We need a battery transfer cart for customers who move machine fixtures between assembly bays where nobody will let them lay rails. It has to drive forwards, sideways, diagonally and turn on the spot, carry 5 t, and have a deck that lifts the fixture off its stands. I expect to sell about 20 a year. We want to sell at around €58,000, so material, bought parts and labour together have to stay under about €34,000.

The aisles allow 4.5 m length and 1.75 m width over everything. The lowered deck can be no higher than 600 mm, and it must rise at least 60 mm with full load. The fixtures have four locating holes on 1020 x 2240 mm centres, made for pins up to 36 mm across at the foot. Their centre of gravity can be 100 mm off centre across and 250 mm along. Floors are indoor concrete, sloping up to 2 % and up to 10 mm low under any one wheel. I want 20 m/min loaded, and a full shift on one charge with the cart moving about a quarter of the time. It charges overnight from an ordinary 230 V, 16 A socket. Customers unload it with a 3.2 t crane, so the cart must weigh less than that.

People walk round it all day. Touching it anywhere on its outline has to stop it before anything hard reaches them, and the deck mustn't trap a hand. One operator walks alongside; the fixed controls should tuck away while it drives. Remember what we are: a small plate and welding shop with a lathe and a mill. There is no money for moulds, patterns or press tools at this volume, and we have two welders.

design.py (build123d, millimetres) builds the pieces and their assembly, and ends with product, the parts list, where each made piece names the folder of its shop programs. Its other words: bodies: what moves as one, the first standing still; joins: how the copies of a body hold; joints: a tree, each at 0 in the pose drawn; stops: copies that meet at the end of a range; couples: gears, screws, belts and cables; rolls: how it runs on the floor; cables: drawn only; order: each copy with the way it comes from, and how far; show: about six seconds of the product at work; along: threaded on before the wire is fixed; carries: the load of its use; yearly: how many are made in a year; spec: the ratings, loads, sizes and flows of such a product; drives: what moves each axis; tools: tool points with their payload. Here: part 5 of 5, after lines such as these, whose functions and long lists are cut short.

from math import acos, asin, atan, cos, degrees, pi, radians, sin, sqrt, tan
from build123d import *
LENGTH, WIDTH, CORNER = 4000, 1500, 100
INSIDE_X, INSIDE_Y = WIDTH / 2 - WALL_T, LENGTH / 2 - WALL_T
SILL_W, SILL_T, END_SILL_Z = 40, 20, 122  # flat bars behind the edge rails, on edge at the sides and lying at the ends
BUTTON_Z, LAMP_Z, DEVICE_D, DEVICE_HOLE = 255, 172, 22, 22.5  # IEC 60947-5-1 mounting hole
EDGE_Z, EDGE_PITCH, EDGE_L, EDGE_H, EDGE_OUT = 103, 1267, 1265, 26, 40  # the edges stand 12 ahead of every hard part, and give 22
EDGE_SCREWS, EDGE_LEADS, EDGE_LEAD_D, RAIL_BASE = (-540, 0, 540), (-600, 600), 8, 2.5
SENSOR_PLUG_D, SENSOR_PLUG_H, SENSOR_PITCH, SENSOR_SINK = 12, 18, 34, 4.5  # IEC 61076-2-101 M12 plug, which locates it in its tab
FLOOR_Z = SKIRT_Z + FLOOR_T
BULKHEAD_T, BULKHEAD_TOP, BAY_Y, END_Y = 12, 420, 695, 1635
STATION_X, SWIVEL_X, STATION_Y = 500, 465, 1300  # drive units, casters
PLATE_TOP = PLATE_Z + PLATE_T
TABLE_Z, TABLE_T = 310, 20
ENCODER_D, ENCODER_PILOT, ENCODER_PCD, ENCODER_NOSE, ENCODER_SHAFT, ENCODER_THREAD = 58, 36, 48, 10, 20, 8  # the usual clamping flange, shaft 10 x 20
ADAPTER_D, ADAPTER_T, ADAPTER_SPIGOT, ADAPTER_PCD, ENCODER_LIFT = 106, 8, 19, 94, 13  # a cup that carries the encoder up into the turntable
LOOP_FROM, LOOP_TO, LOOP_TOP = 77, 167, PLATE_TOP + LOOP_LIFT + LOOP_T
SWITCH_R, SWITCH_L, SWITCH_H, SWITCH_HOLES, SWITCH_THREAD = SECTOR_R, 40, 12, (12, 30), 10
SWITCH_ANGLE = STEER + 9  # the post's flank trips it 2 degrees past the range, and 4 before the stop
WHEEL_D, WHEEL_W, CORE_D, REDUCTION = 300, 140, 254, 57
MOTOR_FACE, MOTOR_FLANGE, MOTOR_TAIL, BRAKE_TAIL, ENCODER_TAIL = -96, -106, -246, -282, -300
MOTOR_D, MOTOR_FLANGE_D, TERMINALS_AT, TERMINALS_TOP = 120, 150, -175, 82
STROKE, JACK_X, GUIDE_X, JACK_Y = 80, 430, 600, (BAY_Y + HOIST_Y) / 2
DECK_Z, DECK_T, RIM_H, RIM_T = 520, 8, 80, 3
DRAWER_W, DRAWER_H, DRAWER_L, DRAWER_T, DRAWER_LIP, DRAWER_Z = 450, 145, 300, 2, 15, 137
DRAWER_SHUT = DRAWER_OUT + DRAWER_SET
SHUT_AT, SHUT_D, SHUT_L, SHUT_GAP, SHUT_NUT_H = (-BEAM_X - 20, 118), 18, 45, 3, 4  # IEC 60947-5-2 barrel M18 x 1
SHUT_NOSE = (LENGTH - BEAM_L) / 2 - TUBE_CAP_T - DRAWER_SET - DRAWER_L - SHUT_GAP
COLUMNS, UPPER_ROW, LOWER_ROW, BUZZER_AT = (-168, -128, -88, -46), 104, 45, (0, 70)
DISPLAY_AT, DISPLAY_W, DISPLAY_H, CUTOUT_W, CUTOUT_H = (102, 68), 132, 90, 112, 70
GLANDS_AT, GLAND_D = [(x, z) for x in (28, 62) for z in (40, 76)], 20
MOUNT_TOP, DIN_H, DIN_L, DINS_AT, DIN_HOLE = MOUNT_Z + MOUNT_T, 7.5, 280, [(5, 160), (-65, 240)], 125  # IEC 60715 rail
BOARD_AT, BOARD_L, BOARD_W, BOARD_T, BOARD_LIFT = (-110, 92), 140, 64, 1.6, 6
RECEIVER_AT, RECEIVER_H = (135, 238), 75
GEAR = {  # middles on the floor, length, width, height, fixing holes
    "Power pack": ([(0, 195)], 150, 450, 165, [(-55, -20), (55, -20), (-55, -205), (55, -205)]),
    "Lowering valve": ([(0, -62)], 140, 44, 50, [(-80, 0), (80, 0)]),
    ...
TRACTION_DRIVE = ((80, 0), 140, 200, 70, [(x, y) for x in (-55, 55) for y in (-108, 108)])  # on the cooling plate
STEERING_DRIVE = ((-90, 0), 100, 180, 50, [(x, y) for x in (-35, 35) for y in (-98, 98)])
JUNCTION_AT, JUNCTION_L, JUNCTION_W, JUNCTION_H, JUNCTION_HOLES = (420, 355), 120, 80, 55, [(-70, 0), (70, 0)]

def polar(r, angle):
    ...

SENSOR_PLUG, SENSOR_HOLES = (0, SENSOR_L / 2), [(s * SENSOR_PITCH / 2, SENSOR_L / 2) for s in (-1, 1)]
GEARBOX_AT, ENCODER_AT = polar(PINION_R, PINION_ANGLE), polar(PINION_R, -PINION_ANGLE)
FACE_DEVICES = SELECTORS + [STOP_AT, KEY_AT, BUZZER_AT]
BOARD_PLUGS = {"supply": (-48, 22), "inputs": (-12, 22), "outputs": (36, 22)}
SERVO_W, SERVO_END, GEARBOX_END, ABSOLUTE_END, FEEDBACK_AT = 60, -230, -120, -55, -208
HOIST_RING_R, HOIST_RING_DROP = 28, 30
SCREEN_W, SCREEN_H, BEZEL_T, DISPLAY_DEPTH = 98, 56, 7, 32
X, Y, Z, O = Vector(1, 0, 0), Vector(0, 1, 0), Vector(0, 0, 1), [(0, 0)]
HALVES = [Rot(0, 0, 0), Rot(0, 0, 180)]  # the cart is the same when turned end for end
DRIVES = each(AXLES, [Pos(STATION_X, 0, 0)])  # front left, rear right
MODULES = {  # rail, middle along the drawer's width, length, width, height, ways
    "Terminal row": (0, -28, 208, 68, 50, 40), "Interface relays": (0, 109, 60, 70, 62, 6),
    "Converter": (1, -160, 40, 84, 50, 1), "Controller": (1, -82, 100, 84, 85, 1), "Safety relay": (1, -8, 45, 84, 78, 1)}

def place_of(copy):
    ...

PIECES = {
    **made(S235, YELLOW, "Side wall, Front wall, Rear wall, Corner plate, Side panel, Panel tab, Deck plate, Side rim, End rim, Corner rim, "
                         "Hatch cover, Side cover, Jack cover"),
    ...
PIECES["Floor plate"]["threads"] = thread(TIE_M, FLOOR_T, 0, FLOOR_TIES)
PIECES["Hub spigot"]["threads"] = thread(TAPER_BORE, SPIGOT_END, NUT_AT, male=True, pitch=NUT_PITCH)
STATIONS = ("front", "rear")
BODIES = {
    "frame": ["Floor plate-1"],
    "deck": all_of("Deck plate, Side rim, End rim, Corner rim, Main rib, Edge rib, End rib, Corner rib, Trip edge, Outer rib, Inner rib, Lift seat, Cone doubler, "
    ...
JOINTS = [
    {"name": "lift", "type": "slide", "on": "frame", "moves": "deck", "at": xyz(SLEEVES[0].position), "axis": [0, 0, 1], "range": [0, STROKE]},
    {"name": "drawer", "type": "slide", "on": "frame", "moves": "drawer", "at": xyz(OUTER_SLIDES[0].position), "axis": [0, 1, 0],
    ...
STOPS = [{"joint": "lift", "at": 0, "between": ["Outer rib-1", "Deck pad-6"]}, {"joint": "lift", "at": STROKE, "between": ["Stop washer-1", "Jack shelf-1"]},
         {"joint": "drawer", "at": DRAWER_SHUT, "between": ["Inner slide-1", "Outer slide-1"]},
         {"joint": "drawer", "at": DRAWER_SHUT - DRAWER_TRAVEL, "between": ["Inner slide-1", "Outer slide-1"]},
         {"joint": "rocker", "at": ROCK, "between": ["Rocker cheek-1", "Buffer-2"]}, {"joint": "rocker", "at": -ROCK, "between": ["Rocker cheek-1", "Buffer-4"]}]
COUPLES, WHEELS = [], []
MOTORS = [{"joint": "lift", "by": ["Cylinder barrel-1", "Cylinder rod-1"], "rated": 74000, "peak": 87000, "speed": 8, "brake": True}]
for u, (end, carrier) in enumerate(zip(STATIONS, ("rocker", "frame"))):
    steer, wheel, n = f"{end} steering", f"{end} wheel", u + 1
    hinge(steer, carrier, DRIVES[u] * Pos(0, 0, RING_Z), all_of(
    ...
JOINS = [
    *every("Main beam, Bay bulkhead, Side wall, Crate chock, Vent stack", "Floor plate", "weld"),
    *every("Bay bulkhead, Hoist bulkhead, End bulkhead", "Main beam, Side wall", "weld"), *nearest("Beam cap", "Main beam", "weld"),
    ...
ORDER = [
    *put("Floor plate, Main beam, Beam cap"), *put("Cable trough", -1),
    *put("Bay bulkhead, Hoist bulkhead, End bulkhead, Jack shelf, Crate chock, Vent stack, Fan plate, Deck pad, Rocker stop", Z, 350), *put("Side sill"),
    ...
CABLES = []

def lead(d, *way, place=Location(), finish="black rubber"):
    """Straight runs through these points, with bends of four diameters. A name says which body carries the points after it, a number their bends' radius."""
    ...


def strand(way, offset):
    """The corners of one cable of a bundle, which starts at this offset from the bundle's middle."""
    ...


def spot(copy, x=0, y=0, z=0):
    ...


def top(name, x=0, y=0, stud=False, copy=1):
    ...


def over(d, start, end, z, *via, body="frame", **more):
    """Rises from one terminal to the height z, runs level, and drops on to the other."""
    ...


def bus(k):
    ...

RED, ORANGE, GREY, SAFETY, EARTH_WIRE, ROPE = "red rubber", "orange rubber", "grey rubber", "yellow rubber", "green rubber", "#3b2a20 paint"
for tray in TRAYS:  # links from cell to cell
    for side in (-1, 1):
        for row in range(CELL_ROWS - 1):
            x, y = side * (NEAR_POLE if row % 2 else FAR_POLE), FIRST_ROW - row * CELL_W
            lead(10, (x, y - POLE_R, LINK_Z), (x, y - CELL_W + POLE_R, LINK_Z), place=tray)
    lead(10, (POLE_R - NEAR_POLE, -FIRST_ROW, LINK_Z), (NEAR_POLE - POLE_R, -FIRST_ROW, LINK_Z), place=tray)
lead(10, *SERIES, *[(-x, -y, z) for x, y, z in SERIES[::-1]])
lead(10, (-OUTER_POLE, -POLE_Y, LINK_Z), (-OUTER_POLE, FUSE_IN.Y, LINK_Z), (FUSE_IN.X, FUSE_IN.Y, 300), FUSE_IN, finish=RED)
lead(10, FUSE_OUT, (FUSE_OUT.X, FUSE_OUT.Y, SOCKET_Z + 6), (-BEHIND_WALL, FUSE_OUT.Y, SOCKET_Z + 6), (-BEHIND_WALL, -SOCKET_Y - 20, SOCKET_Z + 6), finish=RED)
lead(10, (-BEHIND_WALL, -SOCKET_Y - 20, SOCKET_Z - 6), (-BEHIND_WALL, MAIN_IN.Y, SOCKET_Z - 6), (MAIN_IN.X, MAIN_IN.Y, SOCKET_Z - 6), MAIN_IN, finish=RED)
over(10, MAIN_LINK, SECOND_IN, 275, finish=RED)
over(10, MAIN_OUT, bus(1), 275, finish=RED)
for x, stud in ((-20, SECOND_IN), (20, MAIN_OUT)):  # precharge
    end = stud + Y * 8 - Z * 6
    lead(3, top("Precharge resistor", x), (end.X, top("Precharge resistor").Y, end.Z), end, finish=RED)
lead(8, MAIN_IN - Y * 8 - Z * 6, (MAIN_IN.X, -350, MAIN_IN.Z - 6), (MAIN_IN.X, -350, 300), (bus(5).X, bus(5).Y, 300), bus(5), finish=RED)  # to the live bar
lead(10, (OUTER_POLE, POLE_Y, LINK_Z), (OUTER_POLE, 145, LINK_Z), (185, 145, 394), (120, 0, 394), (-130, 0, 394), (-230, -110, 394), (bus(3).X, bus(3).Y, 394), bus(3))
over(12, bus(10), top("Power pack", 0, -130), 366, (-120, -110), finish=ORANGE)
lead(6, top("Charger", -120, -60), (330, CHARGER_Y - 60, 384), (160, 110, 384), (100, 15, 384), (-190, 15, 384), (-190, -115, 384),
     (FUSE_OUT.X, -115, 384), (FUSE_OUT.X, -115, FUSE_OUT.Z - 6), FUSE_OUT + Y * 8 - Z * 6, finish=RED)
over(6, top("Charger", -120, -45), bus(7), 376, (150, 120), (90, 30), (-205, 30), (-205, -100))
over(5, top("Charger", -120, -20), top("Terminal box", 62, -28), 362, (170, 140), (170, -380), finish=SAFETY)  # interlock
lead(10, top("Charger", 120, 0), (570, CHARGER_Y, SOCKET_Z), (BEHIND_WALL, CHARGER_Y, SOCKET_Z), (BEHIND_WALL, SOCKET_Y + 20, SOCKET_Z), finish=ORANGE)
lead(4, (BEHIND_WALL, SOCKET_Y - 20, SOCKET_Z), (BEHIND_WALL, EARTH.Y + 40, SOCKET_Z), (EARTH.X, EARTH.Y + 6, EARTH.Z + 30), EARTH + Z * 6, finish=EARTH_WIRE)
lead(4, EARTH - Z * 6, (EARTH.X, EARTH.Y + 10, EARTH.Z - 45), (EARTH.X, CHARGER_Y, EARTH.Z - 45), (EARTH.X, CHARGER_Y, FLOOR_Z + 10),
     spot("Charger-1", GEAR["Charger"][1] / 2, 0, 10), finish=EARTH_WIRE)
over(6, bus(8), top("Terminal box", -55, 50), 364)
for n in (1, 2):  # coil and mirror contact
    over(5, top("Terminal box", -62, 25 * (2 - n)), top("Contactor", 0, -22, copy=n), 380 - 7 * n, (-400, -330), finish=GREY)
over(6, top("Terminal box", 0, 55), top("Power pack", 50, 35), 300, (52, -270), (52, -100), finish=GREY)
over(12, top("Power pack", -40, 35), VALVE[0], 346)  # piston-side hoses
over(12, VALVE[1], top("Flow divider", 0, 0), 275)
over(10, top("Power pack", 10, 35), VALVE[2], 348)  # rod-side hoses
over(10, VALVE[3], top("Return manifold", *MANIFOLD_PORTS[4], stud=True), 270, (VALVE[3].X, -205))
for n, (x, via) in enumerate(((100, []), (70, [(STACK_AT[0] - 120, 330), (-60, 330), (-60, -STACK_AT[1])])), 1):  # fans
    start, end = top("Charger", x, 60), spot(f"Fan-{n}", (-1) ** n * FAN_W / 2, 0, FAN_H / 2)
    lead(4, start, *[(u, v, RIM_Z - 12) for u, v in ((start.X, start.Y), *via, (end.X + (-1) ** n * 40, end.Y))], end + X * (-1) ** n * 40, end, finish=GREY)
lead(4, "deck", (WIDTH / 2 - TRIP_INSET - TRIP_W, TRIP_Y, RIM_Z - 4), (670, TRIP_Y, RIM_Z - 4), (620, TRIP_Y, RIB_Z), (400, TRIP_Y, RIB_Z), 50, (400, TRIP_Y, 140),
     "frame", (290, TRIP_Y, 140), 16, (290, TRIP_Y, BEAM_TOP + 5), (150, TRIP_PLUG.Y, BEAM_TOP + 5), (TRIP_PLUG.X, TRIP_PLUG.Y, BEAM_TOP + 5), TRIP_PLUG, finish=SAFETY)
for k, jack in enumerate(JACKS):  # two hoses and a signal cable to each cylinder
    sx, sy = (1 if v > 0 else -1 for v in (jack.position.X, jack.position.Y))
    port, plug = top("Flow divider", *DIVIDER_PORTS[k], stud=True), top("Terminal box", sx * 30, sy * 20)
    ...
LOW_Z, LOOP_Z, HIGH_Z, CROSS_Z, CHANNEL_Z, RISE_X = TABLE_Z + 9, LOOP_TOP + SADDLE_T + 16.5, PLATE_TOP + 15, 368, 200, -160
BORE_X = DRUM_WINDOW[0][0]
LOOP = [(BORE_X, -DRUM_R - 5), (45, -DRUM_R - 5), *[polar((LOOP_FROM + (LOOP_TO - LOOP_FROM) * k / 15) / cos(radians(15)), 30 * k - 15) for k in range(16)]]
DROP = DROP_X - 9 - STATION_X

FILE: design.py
for u, (end, carrier) in enumerate(zip(STATIONS, ("rocker", "frame"))):
    steer, local = f"{end} steering", lambda point: tuple((DRIVES[u].inverse() * Pos(point)).position)
    traction, servo = (lambda x, y, n=n, h=h: spot(f"{n}-{u + 1}", x, y, h) for n, h in (("Traction drive", TRACTION_DRIVE[3]), ("Steering drive", STEERING_DRIVE[3])))

    def home(x, z, plug):
        """Along the channel between the beams, and over the beam to a drive."""
        far, y, _ = local(plug)
        return [(x, y, z), (x, y, CROSS_Z), (far, y, CROSS_Z), plug]

    # Under the slewing ring, up through its bore and round the pan; then laid flat again, under the deck's rib and down into the channel
    bundle = [(RISE_X, 0, 0), 32, (RISE_X, 0, LOW_Z), (BORE_X, 0, LOW_Z), 26, (BORE_X, 0, LOOP_Z), (*LOOP[0], LOOP_Z), LOOP_TO, *[(*p, LOOP_Z) for p in LOOP[1:10]], carrier,
              *[(*p, LOOP_Z) for p in LOOP[10:]], 40, (-95, LOOP_TO, LOOP_Z)]
    onward = [(-140, LOOP_TO, LOOP_Z - 10), (-190, LOOP_TO, LOOP_Z - 10), (-235, LOOP_TO, HIGH_Z), (-295, LOOP_TO, HIGH_Z), (-350, 0, HIGH_Z), 32, (DROP, 0, HIGH_Z),
              "frame", (DROP, 0, CHANNEL_Z), (DROP, -600, CHANNEL_Z)]
    motor_top, servo_plug, thick, thin = WHEEL_D / 2 + TERMINALS_TOP, (GEARBOX_AT[0] - SERVO_W / 2 - 12, GEARBOX_AT[1], TABLE_Z - 170), RISE_X + 3.5, RISE_X - 3.5
    brake_plug, encoder_plug = top("Terminal box", (-62, 62)[u], (-25, 0)[u]), TABLE_Z + ENCODER_LIFT + ABSOLUTE_END + 5
    feedback_plug = (*servo_plug[:2], TABLE_Z + FEEDBACK_AT)
    for d, across, x, start, plug, finish in (
            (8, 12.3, thick, [servo_plug, (-265, *servo_plug[1:]), (-265, 60, 254), (thick, 12.3, 254)], servo(0, 85), ORANGE),
            *[(8, y, thick, [(thick, y, motor_top)], traction(0, 70 - 12 * k), ORANGE) for k, y in enumerate((4.1, -4.1, -12.3))],
            (5, 13.8, thin, [feedback_plug, (-240, *feedback_plug[1:]), (-240, 70, 280), (thin, 13.8, 280)], servo(0, 39), GREY),
            (6, 8.2, thin, [(ENCODER_TAIL + 9, 8.2, 170), (ENCODER_TAIL + 9, 8.2, 268), (thin, 8.2, 268)], traction(0, 32), GREY),
            (5, 0, thin, [(thin, ENCODER_AT[1] + ENCODER_D / 2, encoder_plug), (thin, 0, encoder_plug)], servo(0, 17), GREY),
            (5, -8.2, thin, [(-264, -8.2, 201), (-264, -8.2, 280), (thin, -8.2, 280)], brake_plug, SAFETY)):
        on_edge = Vector(0, RISE_X - x, across)
        twist = tuple(Vector(-140, LOOP_TO, LOOP_Z - 4) + on_edge.rotate(Axis.X, 45))
        *way, (lane, _, z) = *strand(bundle, Vector(x - RISE_X, across, 0)), twist, *strand(onward, on_edge.rotate(Axis.X, 90))
        far, y, _ = local(plug)
        rest = home(lane, z, plug) if plug is not brake_plug else [
            (lane, -845, z), (lane, -845, 294), *[(88 - STATION_X, -880, 294), (88 - STATION_X, y + 60, 294)] * u, (far, y, 294), plug]
        lead(d, steer, *start, *way, *rest, place=DRIVES[u], finish=finish)
    for s, x, z, y in ((-1, DROP + 12, 165, 2), (1, DROP - 12, 155, -13)):  # limit switches, under the tray
        way = [polar(SWITCH_R + SWITCH_L + out, s * (SWITCH_ANGLE + turn)) for out, turn in ((0, 0), (8, 3), (50, 22))] + [(-300, s * 45), (x, s * 45)]
        lead(4, carrier, *[(*p, PLATE_TOP + 5) for p in way], "frame", (x, s * 45, z), *home(x, z, servo(0, y)), place=DRIVES[u], finish=GREY)
    over(12, bus((0, 11)[u]), traction(0, -80), (275, 380)[u], *[[], [(-100, -40), (300, 300)]][u], finish=ORANGE)
    over(8, bus((4, 6)[u]), servo(0, -70), (250, 372)[u], *[[], [(-265, -125), (-100, 30), (100, 330)]][u], finish=ORANGE)
    over(5, top("Terminal box", (-55, 55)[u], (-50, 50)[u]), servo(-30, -50), (366, 362)[u], *[[], [(130, -250), (130, 380)]][u], finish=GREY)  # CAN
    over(5, servo(30, -50), traction(-45, -50), 215, finish=GREY)
    over(5, top("Terminal box", (-38, 38)[u], (-60, 55)[u]), servo(-30, -30), (360, 362)[u], *[[], [(160, -300), (160, 400)]][u], finish=SAFETY)  # safe torque off
    over(5, servo(30, -30), traction(-45, -30), 215, finish=SAFETY)

    # The junction box at each end gathers two stop buttons, two lamps, two corner sensors and the safety edges.
    end_half, socket = HALVES[u], lambda x, y: spot(f"Junction box-{u + 1}", x, y, JUNCTION_H)
    trunk = [top("Terminal box", 55, -55), (55, -425, 250), (65, -560, 250), (65, -660, 128)] if u == 0 else [
        top("Terminal box", 55, 25), (-55, 345, 280), (-88, 290, 280), (-88, -440, 280), (-20, -500, 280), (20, -620, 128)]
    lane, behind, low = 65 - 45 * u, -END_Y - 50, END_SILL_Z - SILL_T / 2 - 6  # it passes under the sill's strut
    lead(8, *trunk, (lane, -END_Y - 8, 128), (lane, behind, low), (JUNCTION_AT[0], behind, low), (JUNCTION_AT[0], behind, JUNCTION_AT[1] - JUNCTION_W / 2),
         place=end_half, finish=GREY)
    for s in (-1, 1):
        for k, z in enumerate((BUTTON_Z, LAMP_Z)):
            inward, plug = Vector(-s, 1, 0).normalized(), socket(s * (15 + 15 * k), 25 - 15 * k)
            start = Vector(s * (WIDTH - CORNER) / 2, (CORNER - LENGTH) / 2, z) + inward * 35
            bend, there = start + inward * (50 + 25 * k), (end_half * Pos(plug)).position
            lead(5, tuple(start), tuple(bend), (bend.X, bend.Y, there.Z), (bend.X, there.Y - 45, there.Z), (there.X, there.Y - 45, there.Z), plug, place=end_half)
        for k, (start, inward) in enumerate((((s * (WIDTH / 2 + 5.6), -EDGE_PITCH - EDGE_LEADS[1]), (-s, 0)), ((s * EDGE_LEADS[1], -LENGTH / 2 - 5.6), (0, 1)))):
            plug, bend = socket(s * (45 - 30 * k), -10 - 15 * k), (start[0] + 60 * inward[0], start[1] + 60 * inward[1])
            there = (end_half * Pos(plug)).position
            lead(4, (*start, EDGE_Z), (*bend, EDGE_Z), (*bend, there.Z), (bend[0], there.Y - 45, there.Z), (there.X, there.Y - 45, there.Z), plug, place=end_half)
        start, plug = spot(f"Corner sensor-{1 + (s > 0)}", *SENSOR_PLUG, SENSOR_PLUG_H), socket(s * 12, 0)
        there, clear = (end_half * Pos(plug)).position, start.X - s * 70  # it passes under the lamp's lead
        lead(5, tuple(start), (start.X, start.Y, LAMP_Z - 20), (clear, start.Y, LAMP_Z - 20), (clear, start.Y, there.Z), (clear, there.Y - 45, there.Z),
             (there.X, there.Y - 45, there.Z), plug, place=end_half, finish=SAFETY)
        near, far = s * EDGE_LEADS[1], s * (EDGE_PITCH - EDGE_LEADS[1])
        lead(4, (WIDTH / 2 + 5.6, near, EDGE_Z), (INSIDE_X - 35, near, EDGE_Z), (INSIDE_X - 35, far, EDGE_Z), (WIDTH / 2 + 5.6, far, EDGE_Z), place=end_half)


def module(name, x, side=-1):
    """A terminal on the front (-1) or rear step of a module in the drawer."""
    width, height = MODULES[name][3:5]
    return spot(f"{name}-1", x, side * (width / 2 - 7), height - 14)


def way_of(k, side=-1):
    """The k-th terminal of the row."""
    length, ways = MODULES["Terminal row"][2::3]
    return module("Terminal row", length * ((k + 0.5) / ways - 0.5), side)


WIRE_Z = DRAWER_Z + 112
for k, ((x, z), d) in enumerate(zip(GLANDS_AT, (12, 8, 12, 7))):  # stops, supply, controls and CAN, with a loop for the drawer's travel
    lane, terminals = -12 + 18 * k, DINS_AT[0][1] + MODULES["Terminal row"][3] / 2
    lead(d, spot("Terminal box-1", lane, -GEAR["Terminal box"][2] / 2, 45), (lane, -1040, FLOOR_Z + 45), *[(lane, -1150 - 110 * n, (235, 115)[n % 2]) for n in range(4)],
         (x, -1580, DRAWER_Z + z), "drawer", spot("Drawer body-1", x, DRAWER_L + 40, z), spot("Drawer body-1", x, terminals + 70, z),
         spot("Drawer body-1", x + 12 * (k % 2), terminals, min(z, 50)))
for k, (x, z) in enumerate(FACE_DEVICES):
    terminal, rise = way_of(k + 4), 52 + 6 * (z < UPPER_ROW)
    way = [spot("Drawer body-1", x, rise, z), spot("Drawer body-1", x, rise + 12, UPPER_ROW - 6)] if z < UPPER_ROW else [spot("Drawer body-1", x, rise + 20, z)]
    lead(3, "drawer", spot("Drawer body-1", x, 35, z), *way, Vector(terminal.X, terminal.Y, DRAWER_Z + UPPER_ROW - 6 * (z < UPPER_ROW)), terminal)
lead(4, "drawer", spot("Display-1", -40, 0, -DISPLAY_DEPTH), spot("Display-1", -40, 0, -70), spot("Display-1", -40, WIRE_Z + 10 - DRAWER_Z - DISPLAY_AT[1], -70),
     Vector(10, module("Controller", 40).Y, WIRE_Z + 10), module("Controller", 40))
for d, start, end in ((4, module("Converter", -8), way_of(0, 1)), (4, module("Converter", 8), way_of(1, 1)),
                      (5, module("Controller", -10), way_of(9, 1)), (5, module("Controller", 10), way_of(13, 1)),
                      (4, module("Safety relay", 0), way_of(23, 1)), (4, module("Controller", 25), module("Interface relays", -5, 1)),
                      (4, spot("Receiver-1", 0, -25, RECEIVER_H), module("Interface relays", 15, 1)), (4, spot("Receiver-1", 10, 25, RECEIVER_H), module("Safety relay", 10, 1)),
                      (3, module("Interface relays", -15), way_of(33)),
                      *[(3, spot("Relay board-1", *p, BOARD_T), way_of(20 + k)) for k, p in enumerate(BOARD_PLUGS.values())]):
    over(d, start, end, max(start.Z, end.Z) + 6 * d + 8, body="drawer")
SHUT_TAIL, SHUT_INPUT = spot("Drawer switch-1", z=SHUT_NOSE - SHUT_L), module("Safety relay", -10, 1)
lead(4, "drawer", SHUT_TAIL, SHUT_TAIL - Y * 35, (SHUT_INPUT.X, SHUT_TAIL.Y - 35, SHUT_TAIL.Z), (SHUT_INPUT.X, SHUT_INPUT.Y, SHUT_TAIL.Z), SHUT_INPUT)

SLINGS = [  # wire ropes shackled to the four hoist rings and laid on the deck; they come off before the cart works
    [(600, -560), (450, -500), (160, -510), (20, -470), (-290, -100), (-350, 200), (-240, 200), (-230, -130), (-560, -260), (-660, -370)],
    [(610, 610), (340, 650), (150, 520), (0, 320), (-210, 510), (-300, 200), (-420, 30), (-470, -320), (-720, -250)],
    [(-530, 400), (-490, 650), (-230, 520), (-150, 330), (-410, 10), (-510, -180), (-720, -120), (-700, -380)],
    [(-660, -480), (-340, -460), (-100, -510), (140, -490), (110, -250), (-50, -100), (-180, -140), (-420, -70), (-720, -290)]]
for k, (ring, way) in enumerate(zip(("Hoist ring-1", "Hoist ring-2", "Hoist ring-3", "Hoist ring-4"), SLINGS)):
    eye, lie = spot(ring, 0, -HOIST_RING_DROP - HOIST_RING_R, 6), DECK_Z + DECK_T + 5
    sx, sy = (1 if v > 0 else -1 for v in (eye.X, eye.Y))
    shackle = eye + Vector(sx * 14, -sy * 22, 50)
    lead(10, eye, shackle, finish="zinc steel")
    for shift, rest in ((0, way), (28, way[:1])):  # both strands of the spliced eye
        lead(8, shackle, (sx * (WIDTH / 2 + 22), sy * (895 - shift), DECK_Z - 45), "deck", (sx * (WIDTH / 2 + 16), sy * (815 - shift), lie + 28),
             (sx * (WIDTH / 2 - 55), sy * (700 - shift), lie), *[(x, y, lie) for x, y in rest], finish=ROPE)
lead(3, "deck", *[(x, y, 2) for x, y in ((60, 10), (100, 20), (145, 10), (150, 60), (105, 65), (100, 24))], place=place_of("Remote-1"), finish=ROPE)  # wrist loop

product = {
    "name": "Omnidirectional trackless transfer cart, 5 t, with lifting deck",
    "yearly": 20,
    "pieces": PIECES, "bodies": BODIES, "joins": JOINS, "joints": JOINTS, "stops": STOPS, "couples": COUPLES, "drives": MOTORS,
    "rolls": {"along": [0, 1, 0], "wheels": WHEELS},
    # Load chart, for the load's middle from the deck's: 5 t within 150 across and 300 along, 3 t within 150 and 600, 1 t within 250 and 900.
    # However the casters trail, the rear drive tyre then carries 3150 kg at most and 410 at least, and all four pistons push.
    # Before it moves off, the controller lifts the deck 25 off its pads, weighs the load on the four cylinders, and sets it down again;
    # a raised deck is weighed where it stands. Outside the chart the cart neither drives nor lifts further.
    "tools": [{"on": "Deck plate-1", "at": [0, 0, DECK_Z], "payload_kg": 5000}],
    "carries": [{"on": ["Deck plate-1"], "newtons": 49000}],
    "cables": CABLES, "order": ORDER,
    "show": [
        {"move": {"drawer": DRAWER_SHUT}, "seconds": 0.7},
        {"move": {"lift": STROKE}, "seconds": 1},
        {"move": {"roll": -900}, "seconds": 1.6},
        {"move": {"front steering": 90, "rear steering": 90, "front swivel": 90, "rear swivel": 90}, "seconds": 1},
        {"move": {"front steering": 0, "rear steering": 0, "front swivel": 0, "rear swivel": 0}, "seconds": 0.8},
        {"move": {"lift": 0}, "seconds": 0.9},
    ],
    "spec": {"grams": 2800000, "volts": 48},
}
